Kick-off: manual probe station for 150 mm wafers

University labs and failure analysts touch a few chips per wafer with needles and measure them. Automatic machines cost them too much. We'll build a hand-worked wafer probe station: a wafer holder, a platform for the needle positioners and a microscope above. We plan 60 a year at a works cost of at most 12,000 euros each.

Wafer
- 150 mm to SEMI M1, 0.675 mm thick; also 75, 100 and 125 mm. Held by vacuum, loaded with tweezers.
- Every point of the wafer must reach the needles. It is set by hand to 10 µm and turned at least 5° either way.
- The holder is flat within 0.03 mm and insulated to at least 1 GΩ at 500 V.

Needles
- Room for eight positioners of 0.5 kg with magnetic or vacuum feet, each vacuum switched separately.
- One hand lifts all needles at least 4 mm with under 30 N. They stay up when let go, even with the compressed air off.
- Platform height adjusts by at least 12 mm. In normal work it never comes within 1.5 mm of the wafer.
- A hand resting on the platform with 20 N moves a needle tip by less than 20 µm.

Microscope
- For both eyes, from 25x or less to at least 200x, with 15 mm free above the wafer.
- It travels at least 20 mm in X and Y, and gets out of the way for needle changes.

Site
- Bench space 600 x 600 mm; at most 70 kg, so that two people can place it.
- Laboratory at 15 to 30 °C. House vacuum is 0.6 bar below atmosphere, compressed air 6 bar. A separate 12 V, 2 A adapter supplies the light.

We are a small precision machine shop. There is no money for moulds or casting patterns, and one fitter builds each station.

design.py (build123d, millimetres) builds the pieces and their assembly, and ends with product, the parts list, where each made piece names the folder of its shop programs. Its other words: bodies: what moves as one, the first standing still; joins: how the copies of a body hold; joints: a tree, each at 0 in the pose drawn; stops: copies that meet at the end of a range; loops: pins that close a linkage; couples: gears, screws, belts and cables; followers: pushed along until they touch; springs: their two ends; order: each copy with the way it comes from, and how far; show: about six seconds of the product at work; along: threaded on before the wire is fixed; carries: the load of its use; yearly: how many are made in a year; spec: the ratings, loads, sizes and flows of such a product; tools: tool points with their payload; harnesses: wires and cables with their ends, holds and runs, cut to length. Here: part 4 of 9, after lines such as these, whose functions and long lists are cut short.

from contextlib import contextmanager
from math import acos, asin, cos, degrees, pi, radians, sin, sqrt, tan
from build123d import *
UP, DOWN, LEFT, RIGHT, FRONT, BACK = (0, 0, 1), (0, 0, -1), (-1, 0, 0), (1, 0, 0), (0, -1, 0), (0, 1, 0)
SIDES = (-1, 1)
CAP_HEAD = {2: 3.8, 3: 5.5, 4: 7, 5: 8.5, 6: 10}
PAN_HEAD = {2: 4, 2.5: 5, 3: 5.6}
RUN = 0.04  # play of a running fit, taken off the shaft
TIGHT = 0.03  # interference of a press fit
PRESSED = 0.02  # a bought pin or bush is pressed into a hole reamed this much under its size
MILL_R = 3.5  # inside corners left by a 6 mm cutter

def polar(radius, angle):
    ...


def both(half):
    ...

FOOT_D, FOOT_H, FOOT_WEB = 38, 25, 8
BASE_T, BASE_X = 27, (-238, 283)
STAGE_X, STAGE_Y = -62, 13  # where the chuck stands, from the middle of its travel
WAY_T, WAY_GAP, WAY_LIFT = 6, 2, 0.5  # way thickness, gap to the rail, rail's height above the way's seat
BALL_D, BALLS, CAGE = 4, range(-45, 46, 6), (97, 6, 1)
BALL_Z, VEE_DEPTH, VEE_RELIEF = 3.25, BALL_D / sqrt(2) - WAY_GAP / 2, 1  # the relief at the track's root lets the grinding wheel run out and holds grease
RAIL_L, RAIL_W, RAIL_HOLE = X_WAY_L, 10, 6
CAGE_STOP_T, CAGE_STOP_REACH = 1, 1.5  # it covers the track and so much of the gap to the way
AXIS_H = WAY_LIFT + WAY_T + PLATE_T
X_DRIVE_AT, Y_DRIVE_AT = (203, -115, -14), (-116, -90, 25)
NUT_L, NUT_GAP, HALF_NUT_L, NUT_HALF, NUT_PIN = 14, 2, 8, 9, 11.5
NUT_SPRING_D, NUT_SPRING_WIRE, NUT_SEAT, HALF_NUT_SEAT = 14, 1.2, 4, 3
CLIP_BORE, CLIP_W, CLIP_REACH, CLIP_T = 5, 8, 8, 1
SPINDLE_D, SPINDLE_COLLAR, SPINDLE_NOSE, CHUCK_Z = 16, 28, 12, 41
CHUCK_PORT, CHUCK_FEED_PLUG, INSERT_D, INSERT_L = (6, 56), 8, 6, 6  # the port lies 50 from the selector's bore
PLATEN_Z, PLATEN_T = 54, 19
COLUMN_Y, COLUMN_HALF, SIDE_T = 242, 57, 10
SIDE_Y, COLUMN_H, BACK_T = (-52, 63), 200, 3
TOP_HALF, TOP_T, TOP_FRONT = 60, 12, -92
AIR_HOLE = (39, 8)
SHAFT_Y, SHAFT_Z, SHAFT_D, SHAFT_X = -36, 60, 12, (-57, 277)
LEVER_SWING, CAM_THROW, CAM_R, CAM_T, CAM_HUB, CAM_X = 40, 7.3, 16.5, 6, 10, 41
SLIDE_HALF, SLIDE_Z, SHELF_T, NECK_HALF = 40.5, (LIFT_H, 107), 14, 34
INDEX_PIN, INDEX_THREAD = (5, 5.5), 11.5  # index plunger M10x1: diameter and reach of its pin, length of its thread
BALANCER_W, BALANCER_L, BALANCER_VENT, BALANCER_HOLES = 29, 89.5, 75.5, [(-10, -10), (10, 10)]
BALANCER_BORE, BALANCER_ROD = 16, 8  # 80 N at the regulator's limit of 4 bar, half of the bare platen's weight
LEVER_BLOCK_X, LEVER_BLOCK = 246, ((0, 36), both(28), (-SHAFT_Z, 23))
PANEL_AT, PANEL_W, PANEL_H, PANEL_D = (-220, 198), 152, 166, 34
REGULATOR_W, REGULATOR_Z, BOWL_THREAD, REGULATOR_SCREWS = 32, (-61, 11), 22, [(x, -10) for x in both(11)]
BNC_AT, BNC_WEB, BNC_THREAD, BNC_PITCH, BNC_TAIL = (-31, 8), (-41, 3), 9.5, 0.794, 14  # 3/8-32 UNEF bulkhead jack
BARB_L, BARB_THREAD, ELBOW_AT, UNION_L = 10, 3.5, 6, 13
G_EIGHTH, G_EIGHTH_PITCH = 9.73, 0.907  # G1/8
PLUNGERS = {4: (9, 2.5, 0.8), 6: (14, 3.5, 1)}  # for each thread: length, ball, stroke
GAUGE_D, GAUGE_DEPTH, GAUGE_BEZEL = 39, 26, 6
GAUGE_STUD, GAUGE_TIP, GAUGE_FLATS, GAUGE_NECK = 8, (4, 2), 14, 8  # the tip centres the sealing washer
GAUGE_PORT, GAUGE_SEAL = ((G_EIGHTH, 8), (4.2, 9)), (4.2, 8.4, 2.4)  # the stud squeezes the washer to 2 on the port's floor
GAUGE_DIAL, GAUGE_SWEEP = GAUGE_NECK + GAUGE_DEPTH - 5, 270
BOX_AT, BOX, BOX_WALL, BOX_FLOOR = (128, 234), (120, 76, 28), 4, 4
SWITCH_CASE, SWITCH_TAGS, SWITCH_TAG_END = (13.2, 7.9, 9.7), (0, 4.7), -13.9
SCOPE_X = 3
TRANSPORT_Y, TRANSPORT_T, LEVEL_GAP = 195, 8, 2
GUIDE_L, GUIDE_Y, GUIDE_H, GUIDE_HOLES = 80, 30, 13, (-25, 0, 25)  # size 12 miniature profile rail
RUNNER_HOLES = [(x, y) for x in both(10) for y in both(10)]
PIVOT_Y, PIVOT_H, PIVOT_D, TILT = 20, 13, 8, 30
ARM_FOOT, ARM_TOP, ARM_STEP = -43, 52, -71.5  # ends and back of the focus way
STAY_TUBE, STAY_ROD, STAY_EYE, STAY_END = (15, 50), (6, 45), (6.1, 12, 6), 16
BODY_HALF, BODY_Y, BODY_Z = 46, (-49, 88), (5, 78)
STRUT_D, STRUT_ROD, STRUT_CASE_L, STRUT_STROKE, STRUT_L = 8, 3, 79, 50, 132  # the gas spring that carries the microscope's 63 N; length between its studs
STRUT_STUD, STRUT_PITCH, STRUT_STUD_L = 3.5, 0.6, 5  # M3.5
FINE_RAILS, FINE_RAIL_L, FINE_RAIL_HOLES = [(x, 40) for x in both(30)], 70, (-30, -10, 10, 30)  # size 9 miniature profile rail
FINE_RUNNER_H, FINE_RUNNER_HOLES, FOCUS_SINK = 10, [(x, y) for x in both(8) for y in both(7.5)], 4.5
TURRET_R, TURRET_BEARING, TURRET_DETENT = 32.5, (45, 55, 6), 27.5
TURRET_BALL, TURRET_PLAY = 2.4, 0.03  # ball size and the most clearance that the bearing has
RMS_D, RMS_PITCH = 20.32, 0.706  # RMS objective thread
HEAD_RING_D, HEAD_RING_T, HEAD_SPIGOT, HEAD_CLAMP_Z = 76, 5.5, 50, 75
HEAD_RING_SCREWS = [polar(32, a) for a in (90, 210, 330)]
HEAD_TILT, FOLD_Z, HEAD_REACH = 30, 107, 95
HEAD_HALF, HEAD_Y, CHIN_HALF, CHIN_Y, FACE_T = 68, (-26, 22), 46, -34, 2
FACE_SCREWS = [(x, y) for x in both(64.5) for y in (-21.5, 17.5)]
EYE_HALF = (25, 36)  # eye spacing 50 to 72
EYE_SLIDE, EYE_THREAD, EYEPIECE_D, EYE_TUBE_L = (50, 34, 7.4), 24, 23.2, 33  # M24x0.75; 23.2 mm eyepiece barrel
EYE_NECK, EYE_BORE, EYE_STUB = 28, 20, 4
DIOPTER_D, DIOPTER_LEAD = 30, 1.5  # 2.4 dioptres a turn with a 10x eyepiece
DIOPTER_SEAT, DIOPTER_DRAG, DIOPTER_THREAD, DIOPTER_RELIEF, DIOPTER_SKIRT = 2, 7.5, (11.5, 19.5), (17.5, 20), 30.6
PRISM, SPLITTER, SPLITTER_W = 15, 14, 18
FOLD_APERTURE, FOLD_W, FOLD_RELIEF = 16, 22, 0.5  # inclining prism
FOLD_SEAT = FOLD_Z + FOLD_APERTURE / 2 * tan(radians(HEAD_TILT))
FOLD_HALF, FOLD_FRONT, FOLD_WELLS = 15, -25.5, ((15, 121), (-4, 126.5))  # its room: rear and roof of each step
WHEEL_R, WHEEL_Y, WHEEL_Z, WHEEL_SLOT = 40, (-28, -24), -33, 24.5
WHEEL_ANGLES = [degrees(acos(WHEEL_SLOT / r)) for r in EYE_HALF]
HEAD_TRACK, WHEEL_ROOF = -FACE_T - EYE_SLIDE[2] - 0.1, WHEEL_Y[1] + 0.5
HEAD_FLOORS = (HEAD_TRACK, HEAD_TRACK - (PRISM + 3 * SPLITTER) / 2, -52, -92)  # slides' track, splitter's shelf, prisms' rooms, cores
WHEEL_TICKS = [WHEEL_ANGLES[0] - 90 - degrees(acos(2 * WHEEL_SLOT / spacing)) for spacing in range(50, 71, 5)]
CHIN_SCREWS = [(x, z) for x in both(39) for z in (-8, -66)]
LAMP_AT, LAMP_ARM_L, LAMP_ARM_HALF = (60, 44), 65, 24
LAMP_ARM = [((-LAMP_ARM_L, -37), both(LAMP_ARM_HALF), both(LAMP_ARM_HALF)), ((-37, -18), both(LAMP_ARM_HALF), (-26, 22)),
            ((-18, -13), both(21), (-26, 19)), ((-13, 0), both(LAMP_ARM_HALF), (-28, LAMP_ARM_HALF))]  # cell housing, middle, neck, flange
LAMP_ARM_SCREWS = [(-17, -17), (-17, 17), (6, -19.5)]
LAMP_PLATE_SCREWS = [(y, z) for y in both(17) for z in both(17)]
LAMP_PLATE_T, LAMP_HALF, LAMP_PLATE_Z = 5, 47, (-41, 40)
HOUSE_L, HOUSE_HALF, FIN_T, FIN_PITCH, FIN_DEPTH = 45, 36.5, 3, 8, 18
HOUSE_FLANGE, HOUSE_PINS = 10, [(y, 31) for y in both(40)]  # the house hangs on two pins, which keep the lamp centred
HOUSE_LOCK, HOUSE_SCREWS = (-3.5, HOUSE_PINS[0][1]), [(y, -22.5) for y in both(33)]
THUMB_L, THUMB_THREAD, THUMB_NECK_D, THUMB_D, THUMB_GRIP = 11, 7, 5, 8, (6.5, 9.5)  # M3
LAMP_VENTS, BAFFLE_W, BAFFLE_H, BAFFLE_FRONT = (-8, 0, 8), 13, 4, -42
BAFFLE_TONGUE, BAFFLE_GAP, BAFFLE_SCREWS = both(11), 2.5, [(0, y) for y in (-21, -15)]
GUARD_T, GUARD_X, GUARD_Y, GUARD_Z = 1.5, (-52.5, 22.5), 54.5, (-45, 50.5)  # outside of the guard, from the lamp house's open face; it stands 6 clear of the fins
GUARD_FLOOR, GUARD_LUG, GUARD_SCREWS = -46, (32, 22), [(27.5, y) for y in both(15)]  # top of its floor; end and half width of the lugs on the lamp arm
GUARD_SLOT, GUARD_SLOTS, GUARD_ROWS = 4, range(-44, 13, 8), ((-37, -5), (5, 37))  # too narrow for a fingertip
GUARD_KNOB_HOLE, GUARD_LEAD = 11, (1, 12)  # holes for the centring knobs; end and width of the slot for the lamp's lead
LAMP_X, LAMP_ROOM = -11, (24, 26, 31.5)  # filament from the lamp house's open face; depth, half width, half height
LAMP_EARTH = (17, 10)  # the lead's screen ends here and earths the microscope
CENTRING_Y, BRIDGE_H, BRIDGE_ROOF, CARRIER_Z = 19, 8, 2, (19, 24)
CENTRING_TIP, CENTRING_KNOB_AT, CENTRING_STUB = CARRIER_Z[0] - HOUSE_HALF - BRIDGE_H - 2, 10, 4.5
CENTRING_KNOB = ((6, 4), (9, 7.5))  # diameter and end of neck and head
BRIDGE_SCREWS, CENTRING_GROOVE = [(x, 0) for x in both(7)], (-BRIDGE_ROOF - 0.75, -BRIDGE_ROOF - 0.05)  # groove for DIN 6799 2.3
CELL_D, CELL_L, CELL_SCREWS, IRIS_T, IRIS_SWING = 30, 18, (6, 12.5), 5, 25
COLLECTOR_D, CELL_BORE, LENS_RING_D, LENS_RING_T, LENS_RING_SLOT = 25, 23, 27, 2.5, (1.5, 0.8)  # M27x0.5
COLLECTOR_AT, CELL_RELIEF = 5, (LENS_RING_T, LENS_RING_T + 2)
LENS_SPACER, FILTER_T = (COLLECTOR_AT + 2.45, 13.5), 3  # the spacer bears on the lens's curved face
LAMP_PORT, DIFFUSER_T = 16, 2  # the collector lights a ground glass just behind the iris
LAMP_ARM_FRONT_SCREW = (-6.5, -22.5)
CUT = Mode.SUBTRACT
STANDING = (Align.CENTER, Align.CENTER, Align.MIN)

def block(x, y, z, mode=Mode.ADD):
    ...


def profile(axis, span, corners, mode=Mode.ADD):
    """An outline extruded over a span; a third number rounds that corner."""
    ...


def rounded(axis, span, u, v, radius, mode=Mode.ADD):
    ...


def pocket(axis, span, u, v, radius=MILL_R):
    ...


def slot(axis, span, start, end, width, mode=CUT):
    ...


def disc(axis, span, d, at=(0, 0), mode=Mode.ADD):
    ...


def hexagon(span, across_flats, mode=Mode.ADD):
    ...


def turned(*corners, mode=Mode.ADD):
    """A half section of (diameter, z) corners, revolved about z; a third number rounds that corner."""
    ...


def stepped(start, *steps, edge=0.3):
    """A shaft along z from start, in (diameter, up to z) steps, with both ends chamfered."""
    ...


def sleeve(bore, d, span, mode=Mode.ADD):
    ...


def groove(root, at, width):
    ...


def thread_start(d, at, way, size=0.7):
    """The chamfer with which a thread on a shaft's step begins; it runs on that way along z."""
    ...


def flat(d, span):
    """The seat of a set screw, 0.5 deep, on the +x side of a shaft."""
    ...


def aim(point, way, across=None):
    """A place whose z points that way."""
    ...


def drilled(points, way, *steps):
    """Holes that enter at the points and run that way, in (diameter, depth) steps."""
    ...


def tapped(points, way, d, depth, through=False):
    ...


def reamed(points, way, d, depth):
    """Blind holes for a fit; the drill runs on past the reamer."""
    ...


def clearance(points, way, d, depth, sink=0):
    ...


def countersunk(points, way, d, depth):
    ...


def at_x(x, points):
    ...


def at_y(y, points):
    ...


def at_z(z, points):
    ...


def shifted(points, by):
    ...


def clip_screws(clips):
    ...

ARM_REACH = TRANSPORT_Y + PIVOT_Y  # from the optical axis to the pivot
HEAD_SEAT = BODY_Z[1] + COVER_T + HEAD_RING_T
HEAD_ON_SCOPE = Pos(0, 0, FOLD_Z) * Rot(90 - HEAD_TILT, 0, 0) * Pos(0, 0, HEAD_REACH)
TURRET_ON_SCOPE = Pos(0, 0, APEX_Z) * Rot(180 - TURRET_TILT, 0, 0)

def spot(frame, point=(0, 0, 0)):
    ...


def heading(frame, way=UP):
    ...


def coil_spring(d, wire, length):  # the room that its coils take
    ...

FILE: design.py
def make_head_ring():
    """Its grooved spigot is clamped in the body; the tube lens sits in it and the prism on it."""
    clamp, top = HEAD_CLAMP_Z - HEAD_SEAT, FOLD_SEAT - HEAD_SEAT
    with BuildPart() as ring:
        stepped(clamp - 2.8, (HEAD_SPIGOT - RUN, -HEAD_RING_T), (HEAD_RING_D, 0), (28, top))
        groove(HEAD_SPIGOT - 2, clamp, 3.2)
        drilled([(0, 0, clamp - 2.8)], UP, (20.1, 12), (FOLD_APERTURE, top - clamp + 2.8))
        block(both(FOLD_APERTURE / 2 + 0.5), both(FOLD_HALF), (top - FOLD_RELIEF, top), CUT)  # nothing touches the prism where it reflects
        countersunk(at_z(-HEAD_RING_T, HEAD_RING_SCREWS), UP, 4, HEAD_RING_T)
    return ring.part


def make_head_housing():
    scope, (low, top), chin = HEAD_ON_SCOPE.inverse(), HEAD_Y, CHIN_Y + FACE_T
    length, width, _ = EYE_SLIDE
    (track, shelf, room, core), reach, roof = HEAD_FLOORS, EYE_HALF[1] + length / 2, WHEEL_ROOF
    with BuildPart() as housing:
        profile("Z", (-150, -FACE_T), [(-HEAD_HALF, top, 1), (-HEAD_HALF, low, 1), (-CHIN_HALF, low), (-CHIN_HALF, chin), (CHIN_HALF, chin), (CHIN_HALF, low), (HEAD_HALF, low, 1), (HEAD_HALF, top, 1)])
        split(bisect_by=Plane(scope * Pos(0, 0, HEAD_SEAT)), keep=Keep.TOP)
        split(bisect_by=Plane(scope * aim((0, HEAD_RING_D / 2, 0), FRONT)), keep=Keep.TOP)
        pocket("Z", (track, 0), both(reach), both(width / 2 + 0.03), 3)
        pocket("Z", (shelf, 0), both(reach - 2), both(width / 2 - 2), 6.5)
        for s in SIDES:
            pocket("Z", (room, 0), (s * 12, s * (reach - 2)), both(width / 2 - 2), 6.5)
            pocket("Z", (core, 0), (s * 19, s * (reach - 2)), both(width / 2 - 2), 10.5)  # lightens the head
            slot("Y", (roof, 0), (s * EYE_HALF[0], WHEEL_Z), (s * EYE_HALF[1], WHEEL_Z), 5)
        disc("Y", (chin, roof), 2 * WHEEL_R + 2, (0, WHEEL_Z), CUT)
        drilled([(0, roof, WHEEL_Z)], BACK, (5 - PRESSED, 9))
        drilled([(0, 0, 0)], DOWN, (SPLITTER, HEAD_REACH - 20))
        for rear, ceiling in FOLD_WELLS:
            with BuildSketch(Plane(scope * Pos(0, (FOLD_FRONT + rear) / 2, HEAD_SEAT))):
                RectangleRounded(2 * FOLD_HALF, rear - FOLD_FRONT, 6.5)
            extrude(amount=ceiling - HEAD_SEAT, mode=CUT)
        tapped([spot(scope, p) for p in at_z(HEAD_SEAT - 1, HEAD_RING_SCREWS)], heading(scope), 4, 9)
        tapped(at_z(-FACE_T, FACE_SCREWS), DOWN, 2.5, 6)
        tapped(at_y(chin, CHIN_SCREWS), BACK, 3, 6)
    return housing.part


def make_face_plate():
    (low, top), thick = HEAD_Y, (-FACE_T, 0)
    with BuildPart() as plate:
        profile("Z", thick, [(-HEAD_HALF, top, 1), (-HEAD_HALF, low, 1), (-CHIN_HALF, low), (-CHIN_HALF, CHIN_Y, 1), (CHIN_HALF, CHIN_Y, 1), (CHIN_HALF, low), (HEAD_HALF, low, 1), (HEAD_HALF, top, 1)])
        for s in SIDES:
            slot("Z", thick, (s * EYE_HALF[0], 0), (s * EYE_HALF[1], 0), EYE_NECK + 1)
        pocket("Z", thick, both(26.5), (WHEEL_Y[0] - 0.5, WHEEL_Y[1] + 0.5), 0.5)
        clearance(at_z(0, FACE_SCREWS), DOWN, 2.5, FACE_T)
    return plate.part


def make_scale_plate():
    with BuildPart() as plate:
        rounded("Z", (0, 0.8), both(29), both(7.5), 1)
        pocket("Z", (0, 0.8), both(23.5), both(2.5), 0.5)
        block(both(0.15), (3.5, 6.5), (0.5, 0.8), CUT)  # index line
    return plate.part


def make_chin_cover():
    with BuildPart() as cover:
        block(both(CHIN_HALF), (0, FACE_T), (-76, -FACE_T))
        countersunk(at_y(0, CHIN_SCREWS), BACK, 3, FACE_T)
    return cover.part


def make_spacing_wheel():
    """Its two slanted slots push the eyepiece slides apart; the ticks on its rim give the eye spacing."""
    thick, hub = WHEEL_Y[1] - WHEEL_Y[0], CHIN_Y + FACE_T + 0.1 - WHEEL_Y[0]
    with BuildPart() as wheel:
        turned((5.05, hub), (14, hub), (14, 0), (2 * WHEEL_R, 0), (2 * WHEEL_R, thick), (14, thick), (14, thick + 0.4), (5.05, thick + 0.4))
        for turn in (0, 180):
            ends = [polar(WHEEL_SLOT / cos(radians(a)), turn + WHEEL_ANGLES[0] - a) for a in (WHEEL_ANGLES[0] - 1, WHEEL_ANGLES[1] + 0.5)]
            slot("Z", (0, thick), *ends, 3.1)
        drilled(at_z(thick, [polar(WHEEL_R, turn) for turn in WHEEL_TICKS]), DOWN, (1, thick / 2))
    return wheel.part


def make_eyepiece_slide():
    """It is coated with PTFE and runs in damping grease."""
    length, width, thick = EYE_SLIDE
    pin = WHEEL_Z + FACE_T + 0.05
    with BuildPart() as slide:
        rounded("Z", (-thick, 0), both(length / 2), both(width / 2), MILL_R)
        block(both(8), (-14, -PRISM / 2), (pin - 4, -thick))
        drilled([(0, 0, 0)], DOWN, (EYE_THREAD, EYE_STUB + 1.3), (EYE_THREAD - 0.75, EYE_STUB + 2.5), (SPLITTER, thick))
        drilled([(0, -14, pin)], BACK, (3 - PRESSED, 14 - PRISM / 2))
    return slide.part

def make_eye_tube():
    seat, (start, end), land, bore = -FACE_T - 0.05, DIOPTER_THREAD, DIOPTER_SKIRT - RUN, EYEPIECE_D + 0.8
    with BuildPart() as tube:
        turned((EYE_BORE, seat - EYE_STUB), (EYE_THREAD, seat - EYE_STUB), (EYE_THREAD, seat - 1.2), (EYE_THREAD - 1.2, seat - 1.2), (EYE_THREAD - 1.2, seat), (EYE_NECK, seat), (EYE_NECK, 0.5), (33, 0.5),
               (33, DIOPTER_SEAT), (land, DIOPTER_SEAT), (land, start), (DIOPTER_D, start), (DIOPTER_D, end - 0.8), (DIOPTER_D - 1.6, end), (bore, end), (bore, 8), (EYE_BORE, 8))
        groove(DIOPTER_SKIRT - 1.6, DIOPTER_DRAG, 1.4)
        groove(DIOPTER_D - 2.2, start - 1.1, 2.2)
    return tube.part


def make_diopter_sleeve():
    """Screws out to focus one eye; an O-ring drags in its skirt and keeps the setting."""
    start, (end, floor), relief = DIOPTER_THREAD[0], DIOPTER_RELIEF, DIOPTER_D + 0.4
    with BuildPart() as ring:
        turned((DIOPTER_SKIRT + 0.8, DIOPTER_SEAT), (33, DIOPTER_SEAT), (33, 9), (34, 9.5), (34, 20.5), (31.5, 21.5), (31.5, EYE_TUBE_L - 0.8), (30, EYE_TUBE_L), (EYEPIECE_D, EYE_TUBE_L),
               (EYEPIECE_D, floor), (relief, floor), (relief, end), (DIOPTER_D, end), (DIOPTER_D, start), (DIOPTER_SKIRT, start), (DIOPTER_SKIRT, DIOPTER_SEAT + 0.7))
        tapped([(0, 16, 27)], FRONT, 3, 6, through=True)
    return ring.part


# ---------------------------------------------------------------- illuminator

def make_lamp_arm():
    half, end = LAMP_ARM_HALF, -LAMP_ARM_L
    with BuildPart() as arm:
        for section in LAMP_ARM:
            block(*section)
        drilled([(end, 0, 0)], RIGHT, (CELL_D, CELL_L), (20, LAMP_ARM_L))
        drilled([(0, 0, 0)], LEFT, (CELL_D, IRIS_T), (COLLECTOR_D + 0.2, IRIS_T + DIFFUSER_T))
        tapped(at_y(-half, [LAMP_ARM_FRONT_SCREW]), BACK, 3, 6)
        lever = [(-1 / cos(radians(IRIS_SWING)), 0), (1 / cos(radians(IRIS_SWING)), 0)]
        profile("X", (-3, 0), lever + [(y + s * 30 * tan(radians(IRIS_SWING)), 30) for s, (y, _) in zip((1, -1), reversed(lever))], CUT)
        tapped(at_x(0, LAMP_ARM_SCREWS), LEFT, 4, 8)
        tapped(at_x(end, LAMP_PLATE_SCREWS), RIGHT, 4, 9)
        tapped([(end + x, 0, half) for x in CELL_SCREWS], DOWN, 3, half - 12, through=True)
        for z in both(half):  # for the lamp guard and its floor
            tapped(at_z(z, shifted(GUARD_SCREWS, (end - LAMP_PLATE_T, 0))), (0, 0, -z), 3, 8)
    return arm.part


def make_collector_cell():
    """Heat filter, spacer and lens drop in from the lamp's side, and the ring holds them."""
    seat, floor, relief, (end, step) = COLLECTOR_D + 0.2, LENS_SPACER[1] + FILTER_T, LENS_RING_D + 0.2, CELL_RELIEF
    with BuildPart() as cell:
        turned((LENS_RING_D, 0), (CELL_D - RUN, 0), (CELL_D - RUN, CELL_L - 0.5), (CELL_D - 1, CELL_L), (CELL_BORE, CELL_L), (CELL_BORE, floor), (seat, floor),
               (seat, step), (relief, step), (relief, end), (LENS_RING_D, end))
    return cell.part


def make_lens_spacer():
    with BuildPart() as spacer:
        sleeve(CELL_BORE, COLLECTOR_D, LENS_SPACER)
    return spacer.part


def make_lens_ring():
    with BuildPart() as ring:
        sleeve(CELL_BORE - 1, LENS_RING_D, (0, LENS_RING_T))
        sleeve(CELL_BORE - 1, COLLECTOR_D - 0.5, (LENS_RING_T, COLLECTOR_AT))
        block(both(LENS_RING_D), both(LENS_RING_SLOT[0] / 2), (0, LENS_RING_SLOT[1]), CUT)
    return ring.part


def make_lamp_plate():
    with BuildPart() as plate:
        rounded("X", (0, LAMP_PLATE_T), both(LAMP_HALF), LAMP_PLATE_Z, 1.5)
        drilled([(0, 0, 0)], RIGHT, (24, LAMP_PLATE_T))
        countersunk(at_x(0, LAMP_PLATE_SCREWS), RIGHT, 4, LAMP_PLATE_T)
        clearance(at_x(0, HOUSE_SCREWS), RIGHT, 3, LAMP_PLATE_T)
        drilled(at_x(0, HOUSE_PINS), RIGHT, (3 - PRESSED, LAMP_PLATE_T))
    return plate.part


def make_lamp_house():
    (depth, half_y, half_z), tall = LAMP_ROOM, both(HOUSE_HALF)
    with BuildPart() as house:
        block((-HOUSE_L, 0), both(LAMP_HALF), tall)
        for s in SIDES:
            for k in range(3):
                gap = (s * (LAMP_HALF - k * FIN_PITCH - FIN_T), s * (LAMP_HALF - (k + 1) * FIN_PITCH))
                block((-HOUSE_L, FIN_DEPTH - HOUSE_L), gap, tall, CUT)
                for z in tall if k < 2 else ():
                    pocket("Z", (z, 0.8 * z), (-HOUSE_L, -HOUSE_FLANGE), gap, 2.2)
        block((-HOUSE_L, FIN_DEPTH - HOUSE_L), both(LAMP_HALF - 3 * FIN_PITCH - FIN_T), tall, CUT)
        pocket("X", (-depth, 0), both(half_y), both(half_z))
        clearance([(LAMP_X, y, HOUSE_HALF) for y in both(CENTRING_Y)], DOWN, 3, HOUSE_HALF - half_z)
        for z in tall:  # air passes up through the lamp room
            drilled([(LAMP_X, y, z) for y in LAMP_VENTS], (0, 0, -z), (5, HOUSE_HALF - half_z))
        drilled([(LAMP_X, CENTRING_Y - 2, -HOUSE_HALF)], UP, (8, HOUSE_HALF - half_z), (12, 1))
        tapped(at_z(HOUSE_HALF, shifted(BRIDGE_SCREWS, (LAMP_X, 0))), DOWN, 2, HOUSE_HALF - half_z, through=True)
        tapped(at_z(-HOUSE_HALF, shifted(BAFFLE_SCREWS, (LAMP_X, 0))), UP, 3, HOUSE_HALF - half_z, through=True)
        tapped(at_x(0, HOUSE_SCREWS), LEFT, 3, 7)
        tapped(at_x(-depth, [LAMP_EARTH]), LEFT, 3, HOUSE_L - FIN_DEPTH - depth, through=True)
        drilled(at_x(0, HOUSE_PINS), LEFT, (3.1, 7.5))
        tapped(at_y(-LAMP_HALF, [HOUSE_LOCK]), BACK, 2.5, LAMP_HALF + HOUSE_PINS[0][0], through=True)
    return house.part


def make_lamp_baffle():
    """Lets air into the lower vents, and keeps their stray light off the wafer."""
    (step, rear), bottom = BAFFLE_TONGUE, -BAFFLE_H
    with BuildPart() as baffle:
        profile("X", both(BAFFLE_W / 2), [(BAFFLE_FRONT, bottom), (rear, bottom), (rear, -BAFFLE_GAP), (step, -BAFFLE_GAP), (step, 0), (BAFFLE_FRONT, 0)])
        clearance(at_z(0, BAFFLE_SCREWS), DOWN, 3, BAFFLE_H)
    return baffle.part


def make_thumb_screw():
    """Its head is knurled; two of them free the lamp house for a new bulb."""
    with BuildPart() as screw:
        stepped(-THUMB_L, (3, THUMB_THREAD - THUMB_L), (2.3, 0), (THUMB_NECK_D, THUMB_GRIP[0]), (THUMB_D, THUMB_GRIP[1]))
    return screw.part


def make_lamp_guard():
    """Folded, with welded corners. It drops over the lamp house, lamp plate and thumb screws, and is screwed to the top of the lamp arm."""
    (left, right), (bottom, top), (end, half), arm = GUARD_X, GUARD_Z, GUARD_LUG, LAMP_ARM_HALF
    with BuildPart() as guard:
        rounded("Z", GUARD_Z, GUARD_X, both(GUARD_Y), GUARD_T + 1)
        fillet(guard.edges().group_by(Axis.Z)[-1], GUARD_T)
        rounded("Z", (bottom, top - GUARD_T), (left + GUARD_T, right - GUARD_T), both(GUARD_Y - GUARD_T), 1, CUT)
        block((right - 2 * GUARD_T, right + 1), both(arm + 1), (bottom, arm), CUT)  # the arm passes here
        block((right - GUARD_T, end), both(half), (arm, arm + GUARD_T))
        clearance(at_z(arm + GUARD_T, GUARD_SCREWS), DOWN, 3, GUARD_T)
        drilled([(LAMP_X, y, top) for y in both(CENTRING_Y)], DOWN, (GUARD_KNOB_HOLE, GUARD_T))
        for x in GUARD_SLOTS:
            inner = 30 if abs(x - LAMP_X) < 10 else 6  # clear of the knobs' holes
            for s in SIDES:
                slot("Z", (top - GUARD_T, top), (x, s * inner), (x, s * 44), GUARD_SLOT)
            for low, high in GUARD_ROWS:
                slot("Y", both(GUARD_Y), (x, low), (x, high), GUARD_SLOT)
        for y in range(-44, 45, 8):
            for low, high in GUARD_ROWS:
                slot("X", (left, left + GUARD_T), (y, low), (y, high), GUARD_SLOT)
    return guard.part


def make_guard_floor():
    """Folded up to a lug under the lamp arm. Its open slot lets the lead go along when the lamp house is drawn off."""
    (left, right), (end, half), arm, thick = GUARD_X, GUARD_LUG, -LAMP_ARM_HALF, (GUARD_FLOOR - GUARD_T, GUARD_FLOOR)
    lead_y = CENTRING_Y - 2
    with BuildPart() as floor:
        rounded("Z", thick, GUARD_X, both(GUARD_Y), 2)
        profile("Y", both(half), [(right - GUARD_T, thick[0]), (right, thick[0]), (right, arm - GUARD_T), (end, arm - GUARD_T), (end, arm), (right - GUARD_T, arm)])
        slot("Z", thick, (GUARD_LEAD[0], lead_y), (left - 10, lead_y), GUARD_LEAD[1])
        for y in (*range(-44, 5, 8), 32, 40):
            slot("Z", thick, (-44, y), (4, y), GUARD_SLOT)
        clearance(at_z(arm - GUARD_T, GUARD_SCREWS), UP, 3, GUARD_T)
    return floor.part


def make_lamp_bridge():
    with BuildPart() as bridge:
        block(both(9.5), both(CENTRING_Y + 6), (0, BRIDGE_H))
        block(both(4.5), both(CENTRING_Y + 6), (0, BRIDGE_H - BRIDGE_ROOF), CUT)
        clearance([(0, y, BRIDGE_H) for y in both(CENTRING_Y)], DOWN, 3, BRIDGE_ROOF)
        clearance(at_z(BRIDGE_H, BRIDGE_SCREWS), DOWN, 2, BRIDGE_H)
    return bridge.part


def make_centring_screw():
    with BuildPart() as screw:
        stepped(CENTRING_TIP, (3, CENTRING_GROOVE[0]), (2.3, CENTRING_GROOVE[1]), (3, 0), (4.5, CENTRING_KNOB_AT), (3 + TIGHT, CENTRING_KNOB_AT + CENTRING_STUB))
    return screw.part


def make_centring_knob():
    """Its head is knurled."""
    with BuildPart() as knob:
        stepped(0, *CENTRING_KNOB)
        reamed([(0, 0, 0)], UP, 2.97, CENTRING_STUB + 0.3)  # acetal needs the tighter fit when it is warm
    return knob.part


def make_lamp_carrier():
    thick = CARRIER_Z[1] - CARRIER_Z[0]
    with BuildPart() as carrier:
        rounded("Z", (0, thick), both(9), both(CENTRING_Y + 4), 2)
        tapped([(0, y, 0) for y in both(CENTRING_Y)], UP, 3, thick, through=True)
        tapped([(x, 0, 0) for x in both(6.5)], UP, 2, thick, through=True)
    return carrier.part


def make_centring_spring():
    return coil_spring(5, 0.5, LAMP_ROOM[2] - CARRIER_Z[1])


# ---------------------------------------------------------------- bought parts

def shank(d, length):
    return [(0, -length), (0.8 * d, -length), (d, 0.1 * d - length)]


def make_cap_screw(d, length):
    with BuildPart() as screw:
        turned(*shank(d, length), (d, 0), (CAP_HEAD[d], 0), (CAP_HEAD[d], 0.9 * d), (CAP_HEAD[d] - 0.2 * d, d), (0, d))
        hexagon((0.45 * d, d), 0.8 * d, CUT)
    return screw.part


def make_countersunk_screw(d, length):
    with BuildPart() as screw:
        turned(*shank(d, length), (d, -0.62 * d), (2.24 * d, 0), (0, 0))
        hexagon((-0.44 * d, 0), 0.65 * d, CUT)
    return screw.part


def make_button_screw(d, length):
    with BuildPart() as screw:
        turned(*shank(d, length), (d, 0), (1.9 * d, 0), (1.9 * d, 0.55 * d, 0.48 * d), (0, 0.55 * d))
        hexagon((0.2 * d, 0.55 * d), 0.65 * d, CUT)
    return screw.part


def make_pan_screw(d, length):
    with BuildPart() as screw:
        turned(*shank(d, length), (d, 0), (PAN_HEAD[d], 0), (PAN_HEAD[d], 0.8 * d, 0.45 * d), (0, 0.8 * d))
        block(both(0.5 * d), both(0.12 * d), (0.35 * d, d), CUT)
        block(both(0.12 * d), both(0.5 * d), (0.35 * d, d), CUT)
    return screw.part


def make_hex_bolt(d, length):
    with BuildPart() as bolt:
        turned(*shank(d, length), (d, 0), (0, 0))
        hexagon((0, 0.7 * d), 1.75 * d)
    return bolt.part


def make_set_screw(d, length):
    with BuildPart() as screw:
        turned(*shank(d, length), (d, 0), (0, 0))
        hexagon((-0.45 * d, 0), 0.5 * d, CUT)
    return screw.part


def make_nut(d, across_flats, height):
    with BuildPart() as nut:
        hexagon((0, height), across_flats)
        drilled([(0, 0, 0)], UP, (d, height))
    return nut.part


def make_dowel_pin(d, length):
    with BuildPart() as pin:
        stepped(0, (d, length), edge=0.1 * d)
    return pin.part


def make_sleeve(bore, d, length):
    with BuildPart() as bush:
        sleeve(bore, d, (0, length))
    return bush.part


def make_port_insert():
    with BuildPart() as insert:
        sleeve(5, INSERT_D, (-INSERT_L, 0))
    return insert.part


def make_stiff_nut(d, across_flats, hexagon_h, height):
    with BuildPart() as nut:
        hexagon((0, hexagon_h), across_flats)
        turned((0, hexagon_h), (0.94 * across_flats, hexagon_h), (0.94 * across_flats, height, 0.7), (0, height))
        drilled([(0, 0, 0)], UP, (d, height))
    return nut.part


def make_inner_ring(bore, d, width):  # the balls lie between this ring and the outer one
    return make_sleeve(bore, bore + 0.32 * (d - bore), width)


def make_outer_ring(bore, d, width):
    return make_sleeve(bore + 0.32 * (d - bore) + 0.1, d, width)


def make_turret_inner_ring():
    """With its row of balls, on which the turret hangs."""
    bore, d, width = TURRET_BEARING
    with BuildPart() as ring:
        sleeve(bore, bore + 0.32 * (d - bore), (0, width))
        with Locations((0, 0, width / 2)):
            Torus((bore + d) / 4, TURRET_BALL / 2)
    return ring.part


def make_turret_outer_ring():
    bore, d, width = TURRET_BEARING
    with BuildPart() as ring:
        sleeve(d - 0.4 * (d - bore), d, (0, width))
        with Locations((0, 0, width / 2)):
            Torus((bore + d) / 4, (TURRET_BALL + TURRET_PLAY) / 2, mode=CUT)
    return ring.part


def make_o_ring(bore, cord):
    with BuildPart() as ring:
        Torus((bore + cord) / 2, cord / 2)
    return ring.part


def make_retaining_ring(bore, d, thick, gap):
    with BuildPart() as ring:
        sleeve(bore, d, (0, thick))
        block((0, d), both(gap / 2), (0, thick), CUT)
    return ring.part


def make_rubber_foot():
    with BuildPart() as foot:
        turned((6.5, 0), (FOOT_D, 0), (FOOT_D - 6, -FOOT_H, 2), (14, -FOOT_H), (14, -FOOT_WEB), (6.5, -FOOT_WEB))
    return foot.part


def make_ball(d):
    with BuildPart() as ball:
        Sphere(d / 2, rotation=(0, 90, 0))
    return ball.part


def make_flanged_bush(bore, d, length, flange_d, flange_t):
    with BuildPart() as bush:
        turned((bore, -length), (d, -length), (d, 0), (flange_d, 0), (flange_d, flange_t), (bore, flange_t))
    return bush.part


def make_cable_clip():
    """The bundle runs along x; the tab lies on z = 0 toward +y."""
    middle = CLIP_BORE / 2 + CLIP_T
    with BuildPart() as clip:
        disc("X", both(CLIP_W / 2), 2 * middle, (0, middle))
        block(both(CLIP_W / 2), (0, CLIP_REACH + 4), (0, 2 * CLIP_T))
        disc("X", both(CLIP_W / 2), CLIP_BORE, (0, middle), CUT)
        clearance([(0, CLIP_REACH, 0)], UP, 3, 2 * CLIP_T)
    return clip.part


def make_grommet():
    with BuildPart() as grommet:
        turned((4.5, -1.5), (11, -1.5), (11, 0), (8, 0), (8, BOX_WALL), (10, BOX_WALL), (9, BOX_WALL + 1.5), (4.5, BOX_WALL + 1.5))
    return grommet.part


def barb(point, way):
    with Locations(aim(point, way)):
        Cylinder(1.3, BARB_L - 3, align=STANDING)
        with Locations((0, 0, BARB_L - 3)):
            Cone(1.7, 1.2, 3, align=STANDING)


def make_hose_barb():
    with BuildPart() as fitting:
        disc("Z", (-BARB_THREAD, 0), 5)
        hexagon((0, 3), 7)
        barb((0, 0, 0), UP)
        drilled([(0, 0, -BARB_THREAD)], UP, (1.8, BARB_L + BARB_THREAD))
    return fitting.part


def make_hose_elbow():
    with BuildPart() as fitting:
        disc("Z", (-BARB_THREAD, 0), 5)
        hexagon((0, 2.5), 8)
        stepped(2.5, (8, 11), edge=0.6)
        barb((2, 0, ELBOW_AT), RIGHT)
        drilled([(0, 0, -BARB_THREAD)], UP, (2.5, ELBOW_AT + BARB_THREAD + 1.5))
        drilled([(0, 0, ELBOW_AT)], RIGHT, (1.8, BARB_L + 2))
    return fitting.part


def make_breather():
    with BuildPart() as breather:
        disc("Z", (-BARB_THREAD, 0), 5)
        hexagon((0, 3), 8)
        turned((0, 3), (7, 3), (7, 5, 1), (0, 5))
        drilled([(0, 0, -BARB_THREAD)], UP, (2.5, BARB_THREAD + 3), (1, BARB_THREAD + 5))
    return breather.part


def make_balancer_case():
    with BuildPart() as case:
        rounded("Z", (0, BALANCER_L), both(BALANCER_W / 2), both(BALANCER_W / 2), 3)
        drilled([(0, 0, BALANCER_L)], DOWN, (BALANCER_ROD + 0.05, 15))
        disc("Z", (5, BALANCER_L - 12), BALANCER_BORE, mode=CUT)
        drilled(at_z(0, BALANCER_HOLES), UP, (4, 12))
        drilled([(-BALANCER_W / 2, 0, z) for z in (AIR_HOLE[1], BALANCER_VENT)], RIGHT, (5, 5), (2, 10))
    return case.part


def make_balancer_rod():
    top = SLIDE_Z[1] - SHELF_T
    with BuildPart() as rod:
        stepped(11, (BALANCER_BORE - 0.1, 18), (BALANCER_ROD, top))
        drilled([(0, 0, top)], DOWN, (4, 10))
    return rod.part


def make_gauge_stem():
    tip_d, tip_l = GAUGE_TIP
    with BuildPart() as stem:
        stepped(-GAUGE_STUD - tip_l, (tip_d, -GAUGE_STUD), (G_EIGHTH, GAUGE_NECK))
        thread_start(G_EIGHTH, -GAUGE_STUD, 1, 0.5)
        block(both(GAUGE_FLATS / 2), both(GAUGE_FLATS / 2), (0, GAUGE_NECK))
        drilled([(0, 0, 0)], DOWN, (tip_d / 2, GAUGE_STUD + tip_l))
    return stem.part


def make_gauge_case():
    front = GAUGE_NECK + GAUGE_DEPTH
    with BuildPart() as case:
        turned((0, GAUGE_NECK), (GAUGE_D - 2, GAUGE_NECK, 2), (GAUGE_D - 2, front - GAUGE_BEZEL), (GAUGE_D, front - GAUGE_BEZEL), (GAUGE_D, front, 0.9),
               (GAUGE_D - 5, front), (GAUGE_D - 5, GAUGE_DIAL), (0, GAUGE_DIAL))
    return case.part


def make_gauge_dial():
    with BuildPart() as dial:
        with BuildSketch(Plane.XY.offset(GAUGE_DIAL)):
            Circle(GAUGE_D / 2 - 2.6)
            for ticks, length, width in ((51, 1.2, 0.2), (11, 2.4, 0.5)):
                with PolarLocations(GAUGE_D / 2 - 4 - length / 2, ticks, 90 - GAUGE_SWEEP / 2, GAUGE_SWEEP, endpoint=True):
                    Rectangle(length, width, mode=CUT)
        extrude(amount=0.5)
    return dial.part


def make_gauge_pointer(turn):
    """It stands so many degrees anticlockwise from the top."""
    with BuildPart() as pointer:
        with BuildSketch(Plane.XY.offset(GAUGE_DIAL + 0.7)):
            Circle(2)
            with Locations(Rot(0, 0, turn)):
                Polygon((-1, -5), (1, -5), (0.15, 14), (-0.15, 14), align=None)
        extrude(amount=0.5)
    return pointer.part


def make_gauge_union():
    with BuildPart() as fitting:
        hexagon((0, UNION_L), 14)
        barb((0, 0, UNION_L), UP)
        drilled([(0, 0, 0)], UP, *GAUGE_PORT, (1.8, UNION_L + BARB_L))
    return fitting.part


def make_regulator():
    half = REGULATOR_W / 2
    with BuildPart() as body:
        rounded("Z", (-15, REGULATOR_Z[1]), both(half), (0, REGULATOR_W), 2)
        disc("Z", (REGULATOR_Z[0], -15), REGULATOR_W - 0.5, (0, half))
        disc("Z", (REGULATOR_Z[0], -18), BOWL_THREAD, (0, half), CUT)
        drilled([(0, 0, 0)], BACK, *GAUGE_PORT, (3, half))
        drilled([(0, half, REGULATOR_Z[1])], DOWN, (12, 8))
        for s in SIDES:
            drilled([(s * half, half, 0)], (-s, 0, 0), (5, 5), (3.5, half))
        drilled(at_y(0, REGULATOR_SCREWS), BACK, (3, 6))
    return body.part


def make_regulator_bowl():
    with BuildPart() as bowl:
        turned((BOWL_THREAD, 6), (BOWL_THREAD, 0), (26, 0), (26, -25, 5), (0, -25), (0, -22), (19, -22, 3), (19, 6))
    return bowl.part


def make_regulator_knob():
    with BuildPart() as knob:
        stepped(-8, (11.9, 0.5), (13, 16), edge=1)
    return knob.part


def make_toggle_valve():
    with BuildPart() as valve:
        stepped(-21, (7.2, -18), (5.5, -14), (7.2, -11.5), (8, 6))
        hexagon((0, 2.5), 11)
        drilled([(0, 0, 6)], DOWN, (6, 6))
        drilled([(0, 0, -21)], UP, (2.5, 6.5))
        drilled([(-4, 0, -16)], RIGHT, (2, 8))
    return valve.part


def make_toggle_lever():
    with BuildPart() as lever:
        Sphere(2.95)
        turned((0, 0), (2.9, 0), (2.9, 5), (11, 13, 4), (7, 17, 2), (0, 17))
    return lever.part


def make_power_socket():
    with BuildPart() as socket:
        stepped(-13, (6.5, -8), (8, 0), (10, 2))
        sleeve(2.1, 5.6, (-7, 2), CUT)
    return socket.part


def make_banana_socket():
    with BuildPart() as socket:
        stepped(-14, (3, -10), (8, 0), (11, 4))
        drilled([(0, 0, 4)], DOWN, (4, 12))
    return socket.part


def make_bnc_jack():
    """To IEC 61169-8."""
    with BuildPart() as jack:
        stepped(-BNC_TAIL, (2, -9), (BNC_THREAD, 0), (12.7, 2), (9.65, 13))
        disc("X", both(5.5), 2, (0, 8.8))
        drilled([(0, 0, 13)], DOWN, (8.35, 5), (1.35, 10))
    return jack.part


def make_lamp_switch():
    length, width, depth = SWITCH_CASE
    with BuildPart() as switch:
        block(both(length / 2), both(width / 2), (-depth, 0))
        sleeve(4.4, 6, (0, 9))
        for x in SWITCH_TAGS:
            block((x - 0.4, x + 0.4), both(1), (SWITCH_TAG_END, -depth))
    return switch.part


def make_lamp_switch_lever():
    with BuildPart() as lever:
        Sphere(2.15)
        turned((0, 0), (2, 0), (2.5, 9.5, 1), (0, 9.5))
    return lever.part


def make_potentiometer():
    with BuildPart() as case:
        stepped(-12, (16.5, 0), (7, 7))
        drilled([(0, 0, 7)], DOWN, (6.05, 10))
    return case.part


def make_potentiometer_shaft():
    with BuildPart() as shaft:
        stepped(-3, (6, 18))
        flat(6, (9, 18))
    return shaft.part


def guide_section(width, height, play=0):
    side, waist = width / 2 + play, width / 2 - 1 + play
    half = [(side, -play), (side, height - 4.4), (waist, height - 3.4), (waist, height - 2.6), (side, height - 1.6), (side, height + play)]
    return half + [(-y, z) for y, z in reversed(half)]


def make_guide_rail():
    with BuildPart() as rail:
        profile("X", both(GUIDE_L / 2), guide_section(12, 8))
        drilled([(x, 0, 8) for x in GUIDE_HOLES], DOWN, (6, 4.5), (3.5, 8))
    return rail.part


def make_guide_runner():
    with BuildPart() as runner:
        block(both(16.2), both(13.5), (3, GUIDE_H))
        block(both(22.7), both(13.1), (3, GUIDE_H - 0.5))
        profile("X", both(23), guide_section(12, 8, 0.05), CUT)
        drilled(at_z(GUIDE_H, RUNNER_HOLES), DOWN, (3, 3.8))
    return runner.part


def make_fine_rail():
    with BuildPart() as rail:
        profile("X", both(FINE_RAIL_L / 2), guide_section(9, 6.5))
        drilled([(x, 0, 6.5) for x in FINE_RAIL_HOLES], DOWN, (6, 3.5), (3.5, 6.5))
    return rail.part


def make_fine_runner():
    with BuildPart() as runner:
        block(both(14.95), both(10), (2, FINE_RUNNER_H))
        block(both(19.95), both(9.7), (2, FINE_RUNNER_H - 0.5))
        profile("X", both(20), guide_section(9, 6.5, 0.03), CUT)
        drilled(at_z(FINE_RUNNER_H, FINE_RUNNER_HOLES), DOWN, (3, 3))
    return runner.part


def stay_eye():
    """Its pin lies along x, and the gas spring goes on along z."""
    hole, d, thick = STAY_EYE
    disc("X", both(thick / 2), d)
    block(both(thick / 2), both(0.4 * d), (0, STAY_END - 3))
    disc("Z", (STAY_END - 3, STAY_END), 0.9 * d)
    disc("X", both(thick / 2), hole, mode=CUT)


def make_stay_tube():
    d, length = STAY_TUBE
    with BuildPart() as tube:
        stay_eye()
        turned((0, STAY_END), (d, STAY_END, 2), (d, STAY_END + length, 1.5), (0, STAY_END + length))
        drilled([(0, 0, STAY_END + length)], DOWN, (STAY_ROD[0] + 0.1, length - 6))
    return tube.part


def make_stay_rod():
    d, length = STAY_ROD
    with BuildPart() as rod:
        stay_eye()
        disc("Z", (STAY_END, STAY_END + length), d)
        hexagon((STAY_END, STAY_END + 3), 10)  # locks the screwed eye, which takes up the tolerance of the length
    return rod.part


def make_index_plunger(thread):
    with BuildPart() as body:
        disc("Z", (-thread, 0), 10)
        hexagon((0, 5), 12)
        drilled([(0, 0, 5)], DOWN, (INDEX_PIN[0] + 0.05, thread + 5))
    return body.part


def make_index_pin(thread):
    d, tip = INDEX_PIN[0], -thread - INDEX_PIN[1]
    with BuildPart() as pin:
        turned((0, tip), (d - 1, tip), (d, tip + 0.5), (d, 5), (12, 5), (12, 13), (21, 16), (21, 21, 2), (0, 21))
    return pin.part


def make_focus_strut_case():
    with BuildPart() as case:
        stepped(-STRUT_CASE_L, (STRUT_D, 0), (STRUT_STUD, STRUT_STUD_L))
        drilled([(0, 0, -STRUT_CASE_L)], UP, (STRUT_ROD + RUN, STRUT_CASE_L - 10))
    return case.part


def make_focus_strut_rod():
    with BuildPart() as rod:
        stepped(-STRUT_STUD_L, (STRUT_STUD, 0), (STRUT_ROD, STRUT_L - STRUT_CASE_L + 10))
    return rod.part


def make_click_ball():
    _, d, stroke = PLUNGERS[6]
    with BuildPart() as ball:
        with Locations((0, 0, stroke - d / 2)):
            Sphere(d / 2, rotation=(0, 90, 0))
    return ball.part


def make_ball_plunger(d):
    length, ball, stroke = PLUNGERS[d]
    lip, bore = 2 * sqrt(stroke * (ball - stroke)) + 0.03, ball + 0.05
    with BuildPart() as body:
        turned((0, -length), (d, -length), (d, 0), (lip, 0), (bore, -0.3), (bore, -ball - 0.1), (0, -ball - 0.1))
        block(both(0.08 * d), both(d / 2), (-length, 1 - length), CUT)
    return body.part


def make_lens(d, edge, crown):
    """Flat on z = 0; the other face rises by crown, or is hollow if that is negative."""
    with BuildPart() as lens:
        with BuildSketch(Plane.XZ):
            with BuildLine():
                Polyline((0, edge + crown), (0, 0), (d / 2, 0), (d / 2, edge))
                TangentArc((0, edge + crown), (d / 2, edge), tangent=(1, 0))
            make_face()
        revolve(axis=Axis.Z)
    return lens.part


def make_glass_disc(thick):
    with BuildPart() as glass:
        disc("Z", (0, thick), COLLECTOR_D)
    return glass.part


def make_glass(length, width, thick):
    with BuildPart() as glass:
        Box(length, width, thick, align=STANDING)
    return glass.part


def make_side_prism(longer=0):
    """Turns the light from the splitter up the eye tube. The left one is longer, so that both eyes look through the same length of glass."""
    half = PRISM / 2
    with BuildPart() as prism:
        profile("Y", both(half), [(-half, -longer), (half, -longer), (-half, -longer - PRISM)])
        if longer:
            block(both(half), both(half), (-longer, 0))
    return prism.part


def make_splitter_prism():
    """Its half-silvered long face sends half of the light to the left."""
    half = SPLITTER / 2
    with BuildPart() as prism:
        profile("Y", both(SPLITTER_W / 2), [(-half, 0), (half, 0), (-half, SPLITTER)])
    return prism.part


def make_crossing_prism():
    """Cemented on the splitter, it reflects the other half to the right."""
    half = SPLITTER / 2
    with BuildPart() as prism:
        profile("Y", both(SPLITTER_W / 2), [(half, 0), (half, 2 * SPLITTER), (-half, SPLITTER)])
    return prism.part


def make_inclining_prism():
    """A Bauernfeind prism. The light enters square through the base, is reflected by the silvered back and then totally by the base, and leaves square through the front, turned 60 degrees."""
    rear = FOLD_APERTURE / 2
    with BuildPart() as prism:
        profile("X", both(FOLD_W / 2), [(rear, 0), (-FOLD_APERTURE, FOLD_APERTURE * cos(radians(HEAD_TILT))), (rear - 2 * FOLD_APERTURE, 0)])
    return prism.part


def make_objective(length):
    with BuildPart() as barrel:
        turned((14, -4.5), (RMS_D, -4.5), (RMS_D, 0), (21.5, 0), (21.5, 2), (19.5, 3), (19.5, 14), (23, 14), (24, 14.5), (24, 20.5), (23, 21), (20.5, 21),
               (20.5, length - 19), (20, length - 18.7), (20.5, length - 18.4), (20.5, length - 2), (18, length), (15, length), (15, length - 4), (14, length - 4))
    return barrel.part


def make_eyepiece():
    with BuildPart() as barrel:
        turned((20, -22), (EYEPIECE_D - RUN, -22), (EYEPIECE_D - RUN, 0), (28.5, 0), (28.5, 13), (27.5, 13.5), (28.5, 14), (28.5, 25, 1.5), (21, 25), (18, 23.5), (18, 19), (16, 19), (16, 0), (20, 0))
    return barrel.part


def make_iris():
    with BuildPart() as iris:
        turned((12, 0), (CELL_D - 0.1, 0), (CELL_D - 0.1, 2.3), (24, 2.3), (24, IRIS_T), (18, IRIS_T), (18, 0.6), (12, 0.6))
    return iris.part


def make_iris_ring():
    with BuildPart() as ring:
        sleeve(24.1, CELL_D - 0.6, (2.4, IRIS_T - 0.1))
        block((13, 31), both(1), (2.4, IRIS_T - 0.6))
    return ring.part


def make_lamp_socket():
    with BuildPart() as socket:
        disc("Z", (-7, 0), 17.5)
        drilled([(x, 0, -7) for x in both(6.5)], UP, (2.4, 7))
        drilled([(0, y, -7) for y in both(2)], UP, (0.8, 6.5))  # G4
    return socket.part


def make_halogen_bulb():
    with BuildPart() as bulb:
        turned((0, 0), (7, 0), (7, -4), (9, -6), (9, -21, 4), (0, -21))
        for y in both(2):
            disc("Z", (0, 6), 0.8, (0, y))
    return bulb.part


# ---------------------------------------------------------------- places, bodies and order of assembly

PLACES, BODIES, JOINS, ORDER, SCREWS = {}, {"frame": []}, [], [], {}
OPEN_GROUPS = [ORDER]
STANDARDS = {"Cap screw": "ISO4762", "Countersunk screw": "ISO10642", "Button screw": "ISO7380", "Pan screw": "ISO7045", "Hex bolt": "ISO4017", "Set screw": "ISO4026"}
CAP, SUNK, BUTTON, PAN, HEX, SET = STANDARDS


def fit(piece, body, *places, way=None, travel=40, join=None, together=False):
    """Places copies of a piece on a body as the next step. They come from way, or along their own z. join: (kind, the copy or copies that they are joined to)."""
    known = PLACES.setdefault(piece, [])
    copies = [f"{piece}-{len(known) + k + 1}" for k in range(len(places))]
    known.extend(places)
    BODIES.setdefault(body, []).extend(copies)
    if together:
        OPEN_GROUPS[-1][-1]["put"].extend(copies)
    else:
        OPEN_GROUPS[-1].append({"put": list(copies), "from": list(way or heading(places[0])), "travel": travel})
    if join:
        kind, mates = join
        JOINS.extend([copy, mates if isinstance(mates, str) else mates[k], kind] for k, copy in enumerate(copies))
    return copies[0] if len(copies) == 1 else copies


@contextmanager
def group(name, way=UP, travel=100):
    """What is fitted inside is built aside, and goes in as one."""
    OPEN_GROUPS.append([])
    yield
    steps = OPEN_GROUPS.pop()
    OPEN_GROUPS[-1].extend([{"group": name, "steps": steps}, {"put": ["@" + name], "from": list(way), "travel": travel}])


def against(way):
    return [-v for v in way]


def screws(kind, d, length, body, frame, points, way, clear=12, locked_in=None):
    """Screws that bear at the points and are driven that way. Adjusting screws, axles and plugs are locked in their piece with thread sealant."""
    piece = f"{kind} M{d}x{length}"
    SCREWS[piece] = {"bought": f"{STANDARDS[kind]} M{d}x{length}", "finish": "stainless steel" if kind in (BUTTON, PAN, HEX) else "blackened steel"}
    return fit(piece, body, *[frame * aim(p, against(way)) for p in points], travel=length + clear, join=locked_in and ("glue", locked_in))


def bearing(size, shaft, housing, *places, way=None, on_shaft="press"):
    """shaft and housing: (body, the copy that the ring is pressed to, if it is)."""
    fit(f"Bearing {size} outer", housing[0], *places, way=way, travel=60, join=housing[1] and ("press", housing[1]))
    fit(f"Bearing {size} inner", shaft[0], *places, together=True, join=shaft[1] and (on_shaft, shaft[1]))


def clips(body, frame, spots, length):
    copies = fit("Cable clip", body, *[frame * Pos(x, y) * Rot(0, 0, turn) for x, y, turn in spots], travel=15)
    screws(BUTTON, 3, length, body, frame, at_z(2 * CLIP_T, clip_screws(spots)), DOWN)
    return copies


def place_of(copy):
    piece, _, number = copy.rpartition("-")
    return PLACES[piece][int(number) - 1]


DECK = Pos(0, 0, FOOT_H + BASE_T)
CARRIAGE = DECK * Pos(STAGE_X, 0, 0)
TABLE = CARRIAGE * Pos(0, STAGE_Y, 2 * AXIS_H)
CHUCK = TABLE * Pos(0, 0, CHUCK_Z)
X_DRIVE = DECK * aim(X_DRIVE_AT, RIGHT, DOWN)
Y_DRIVE = CARRIAGE * aim(Y_DRIVE_AT, FRONT, RIGHT)
PLATEN = DECK * Pos(0, 0, PLATEN_Z)
COLUMN = DECK * Pos(0, COLUMN_Y, 0)
SHAFT = COLUMN * aim((0, SHAFT_Y, SHAFT_Z), RIGHT, (0, *polar(-1, LEVER_SWING / 2)))
LEVER = COLUMN * Pos(LEVER_BLOCK_X, SHAFT_Y, SHAFT_Z)
PANEL = DECK * Pos(*PANEL_AT)
SUPPLY = DECK * Pos(*BOX_AT)
TRANSPORT = DECK * Pos(SCOPE_X, TRANSPORT_Y, COLUMN_H + TOP_T + LEVEL_GAP + TRANSPORT_T)
SCOPE_Y_AXIS = TRANSPORT * Rot(0, 0, 90)
SCOPE_X_AXIS = TRANSPORT * Pos(0, 0, GUIDE_H + TRANSPORT_T)
ARM = SCOPE_X_AXIS * Pos(0, PIVOT_Y, GUIDE_H + TRANSPORT_T + PIVOT_H)
SCOPE = ARM * Pos(0, -ARM_REACH, ARM_FOOT)
TURRET = SCOPE * TURRET_ON_SCOPE
HEAD = SCOPE * HEAD_ON_SCOPE
LAMP = SCOPE * Pos(-BODY_HALF, *LAMP_AT)
HOUSE = LAMP * Pos(-LAMP_ARM_L - LAMP_PLATE_T, 0, 0)
X_CAGES, Y_CAGES = ("front cage", "rear cage"), ("right cage", "left cage")
ROLLING = {}  # for each cage, its balls: body, copy, side of the way


def fit_cages(bodies, frame, width, offset):
    """The balls lie in the nests of the staking tool, and the cage is staked over them before it goes to the stage."""
    for s, body in zip(SIDES, bodies):
        cage, out = frame * Pos(offset / 2, s * (width + WAY_GAP) / 2, BALL_Z), heading(frame, (0, s, 0))
        with group(body, out, 6):
            for k, x in enumerate(BALLS):
                ball = f"{body} ball {k + 1}"
                ROLLING.setdefault(body, []).append((ball, fit("Stage ball", ball, cage * Pos(x, 0), way=out, travel=6, together=k > 0), s))
            fit("Ball cage", body, cage * aim((0, CAGE[2] / 2, 0), FRONT, RIGHT), way=out, travel=4)


def fit_rails(body, frame, width):
    return fit("Stage rail", body, *[frame * Rot(0, 0, turn) * Pos(0, width / 2 + WAY_GAP, WAY_LIFT) for turn in (0, 180)], way=DOWN)

def fit_cage_stops(body, rails):
    """They go on once the slide is over its balls."""
    for rail in map(place_of, rails):
        for s in SIDES:
            fit("Cage stop", body, rail * Pos(s * (RAIL_L + CAGE_STOP_T) / 2, 0), way=heading(rail, (s, 0, 0)), travel=5)
            screws(PAN, 2.5, 6, body, rail, [(s * (RAIL_L / 2 + CAGE_STOP_T), RAIL_HOLE, WAY_T / 2)], (-s, 0, 0))


def fit_nut(name, body, drive, at):
    nut = fit(name, body, drive * Pos(0, 0, at))
    fit("Dowel pin 3x20", body, drive * Pos(NUT_PIN, 0, at + 3), join=("press", nut))
    fit("Backlash spring", body, drive * Pos(0, 0, at + NUT_L - NUT_SEAT))
    fit("Backlash nut", name.lower().replace("nut", "half nut"), drive * Pos(0, 0, at + NUT_L + NUT_GAP))
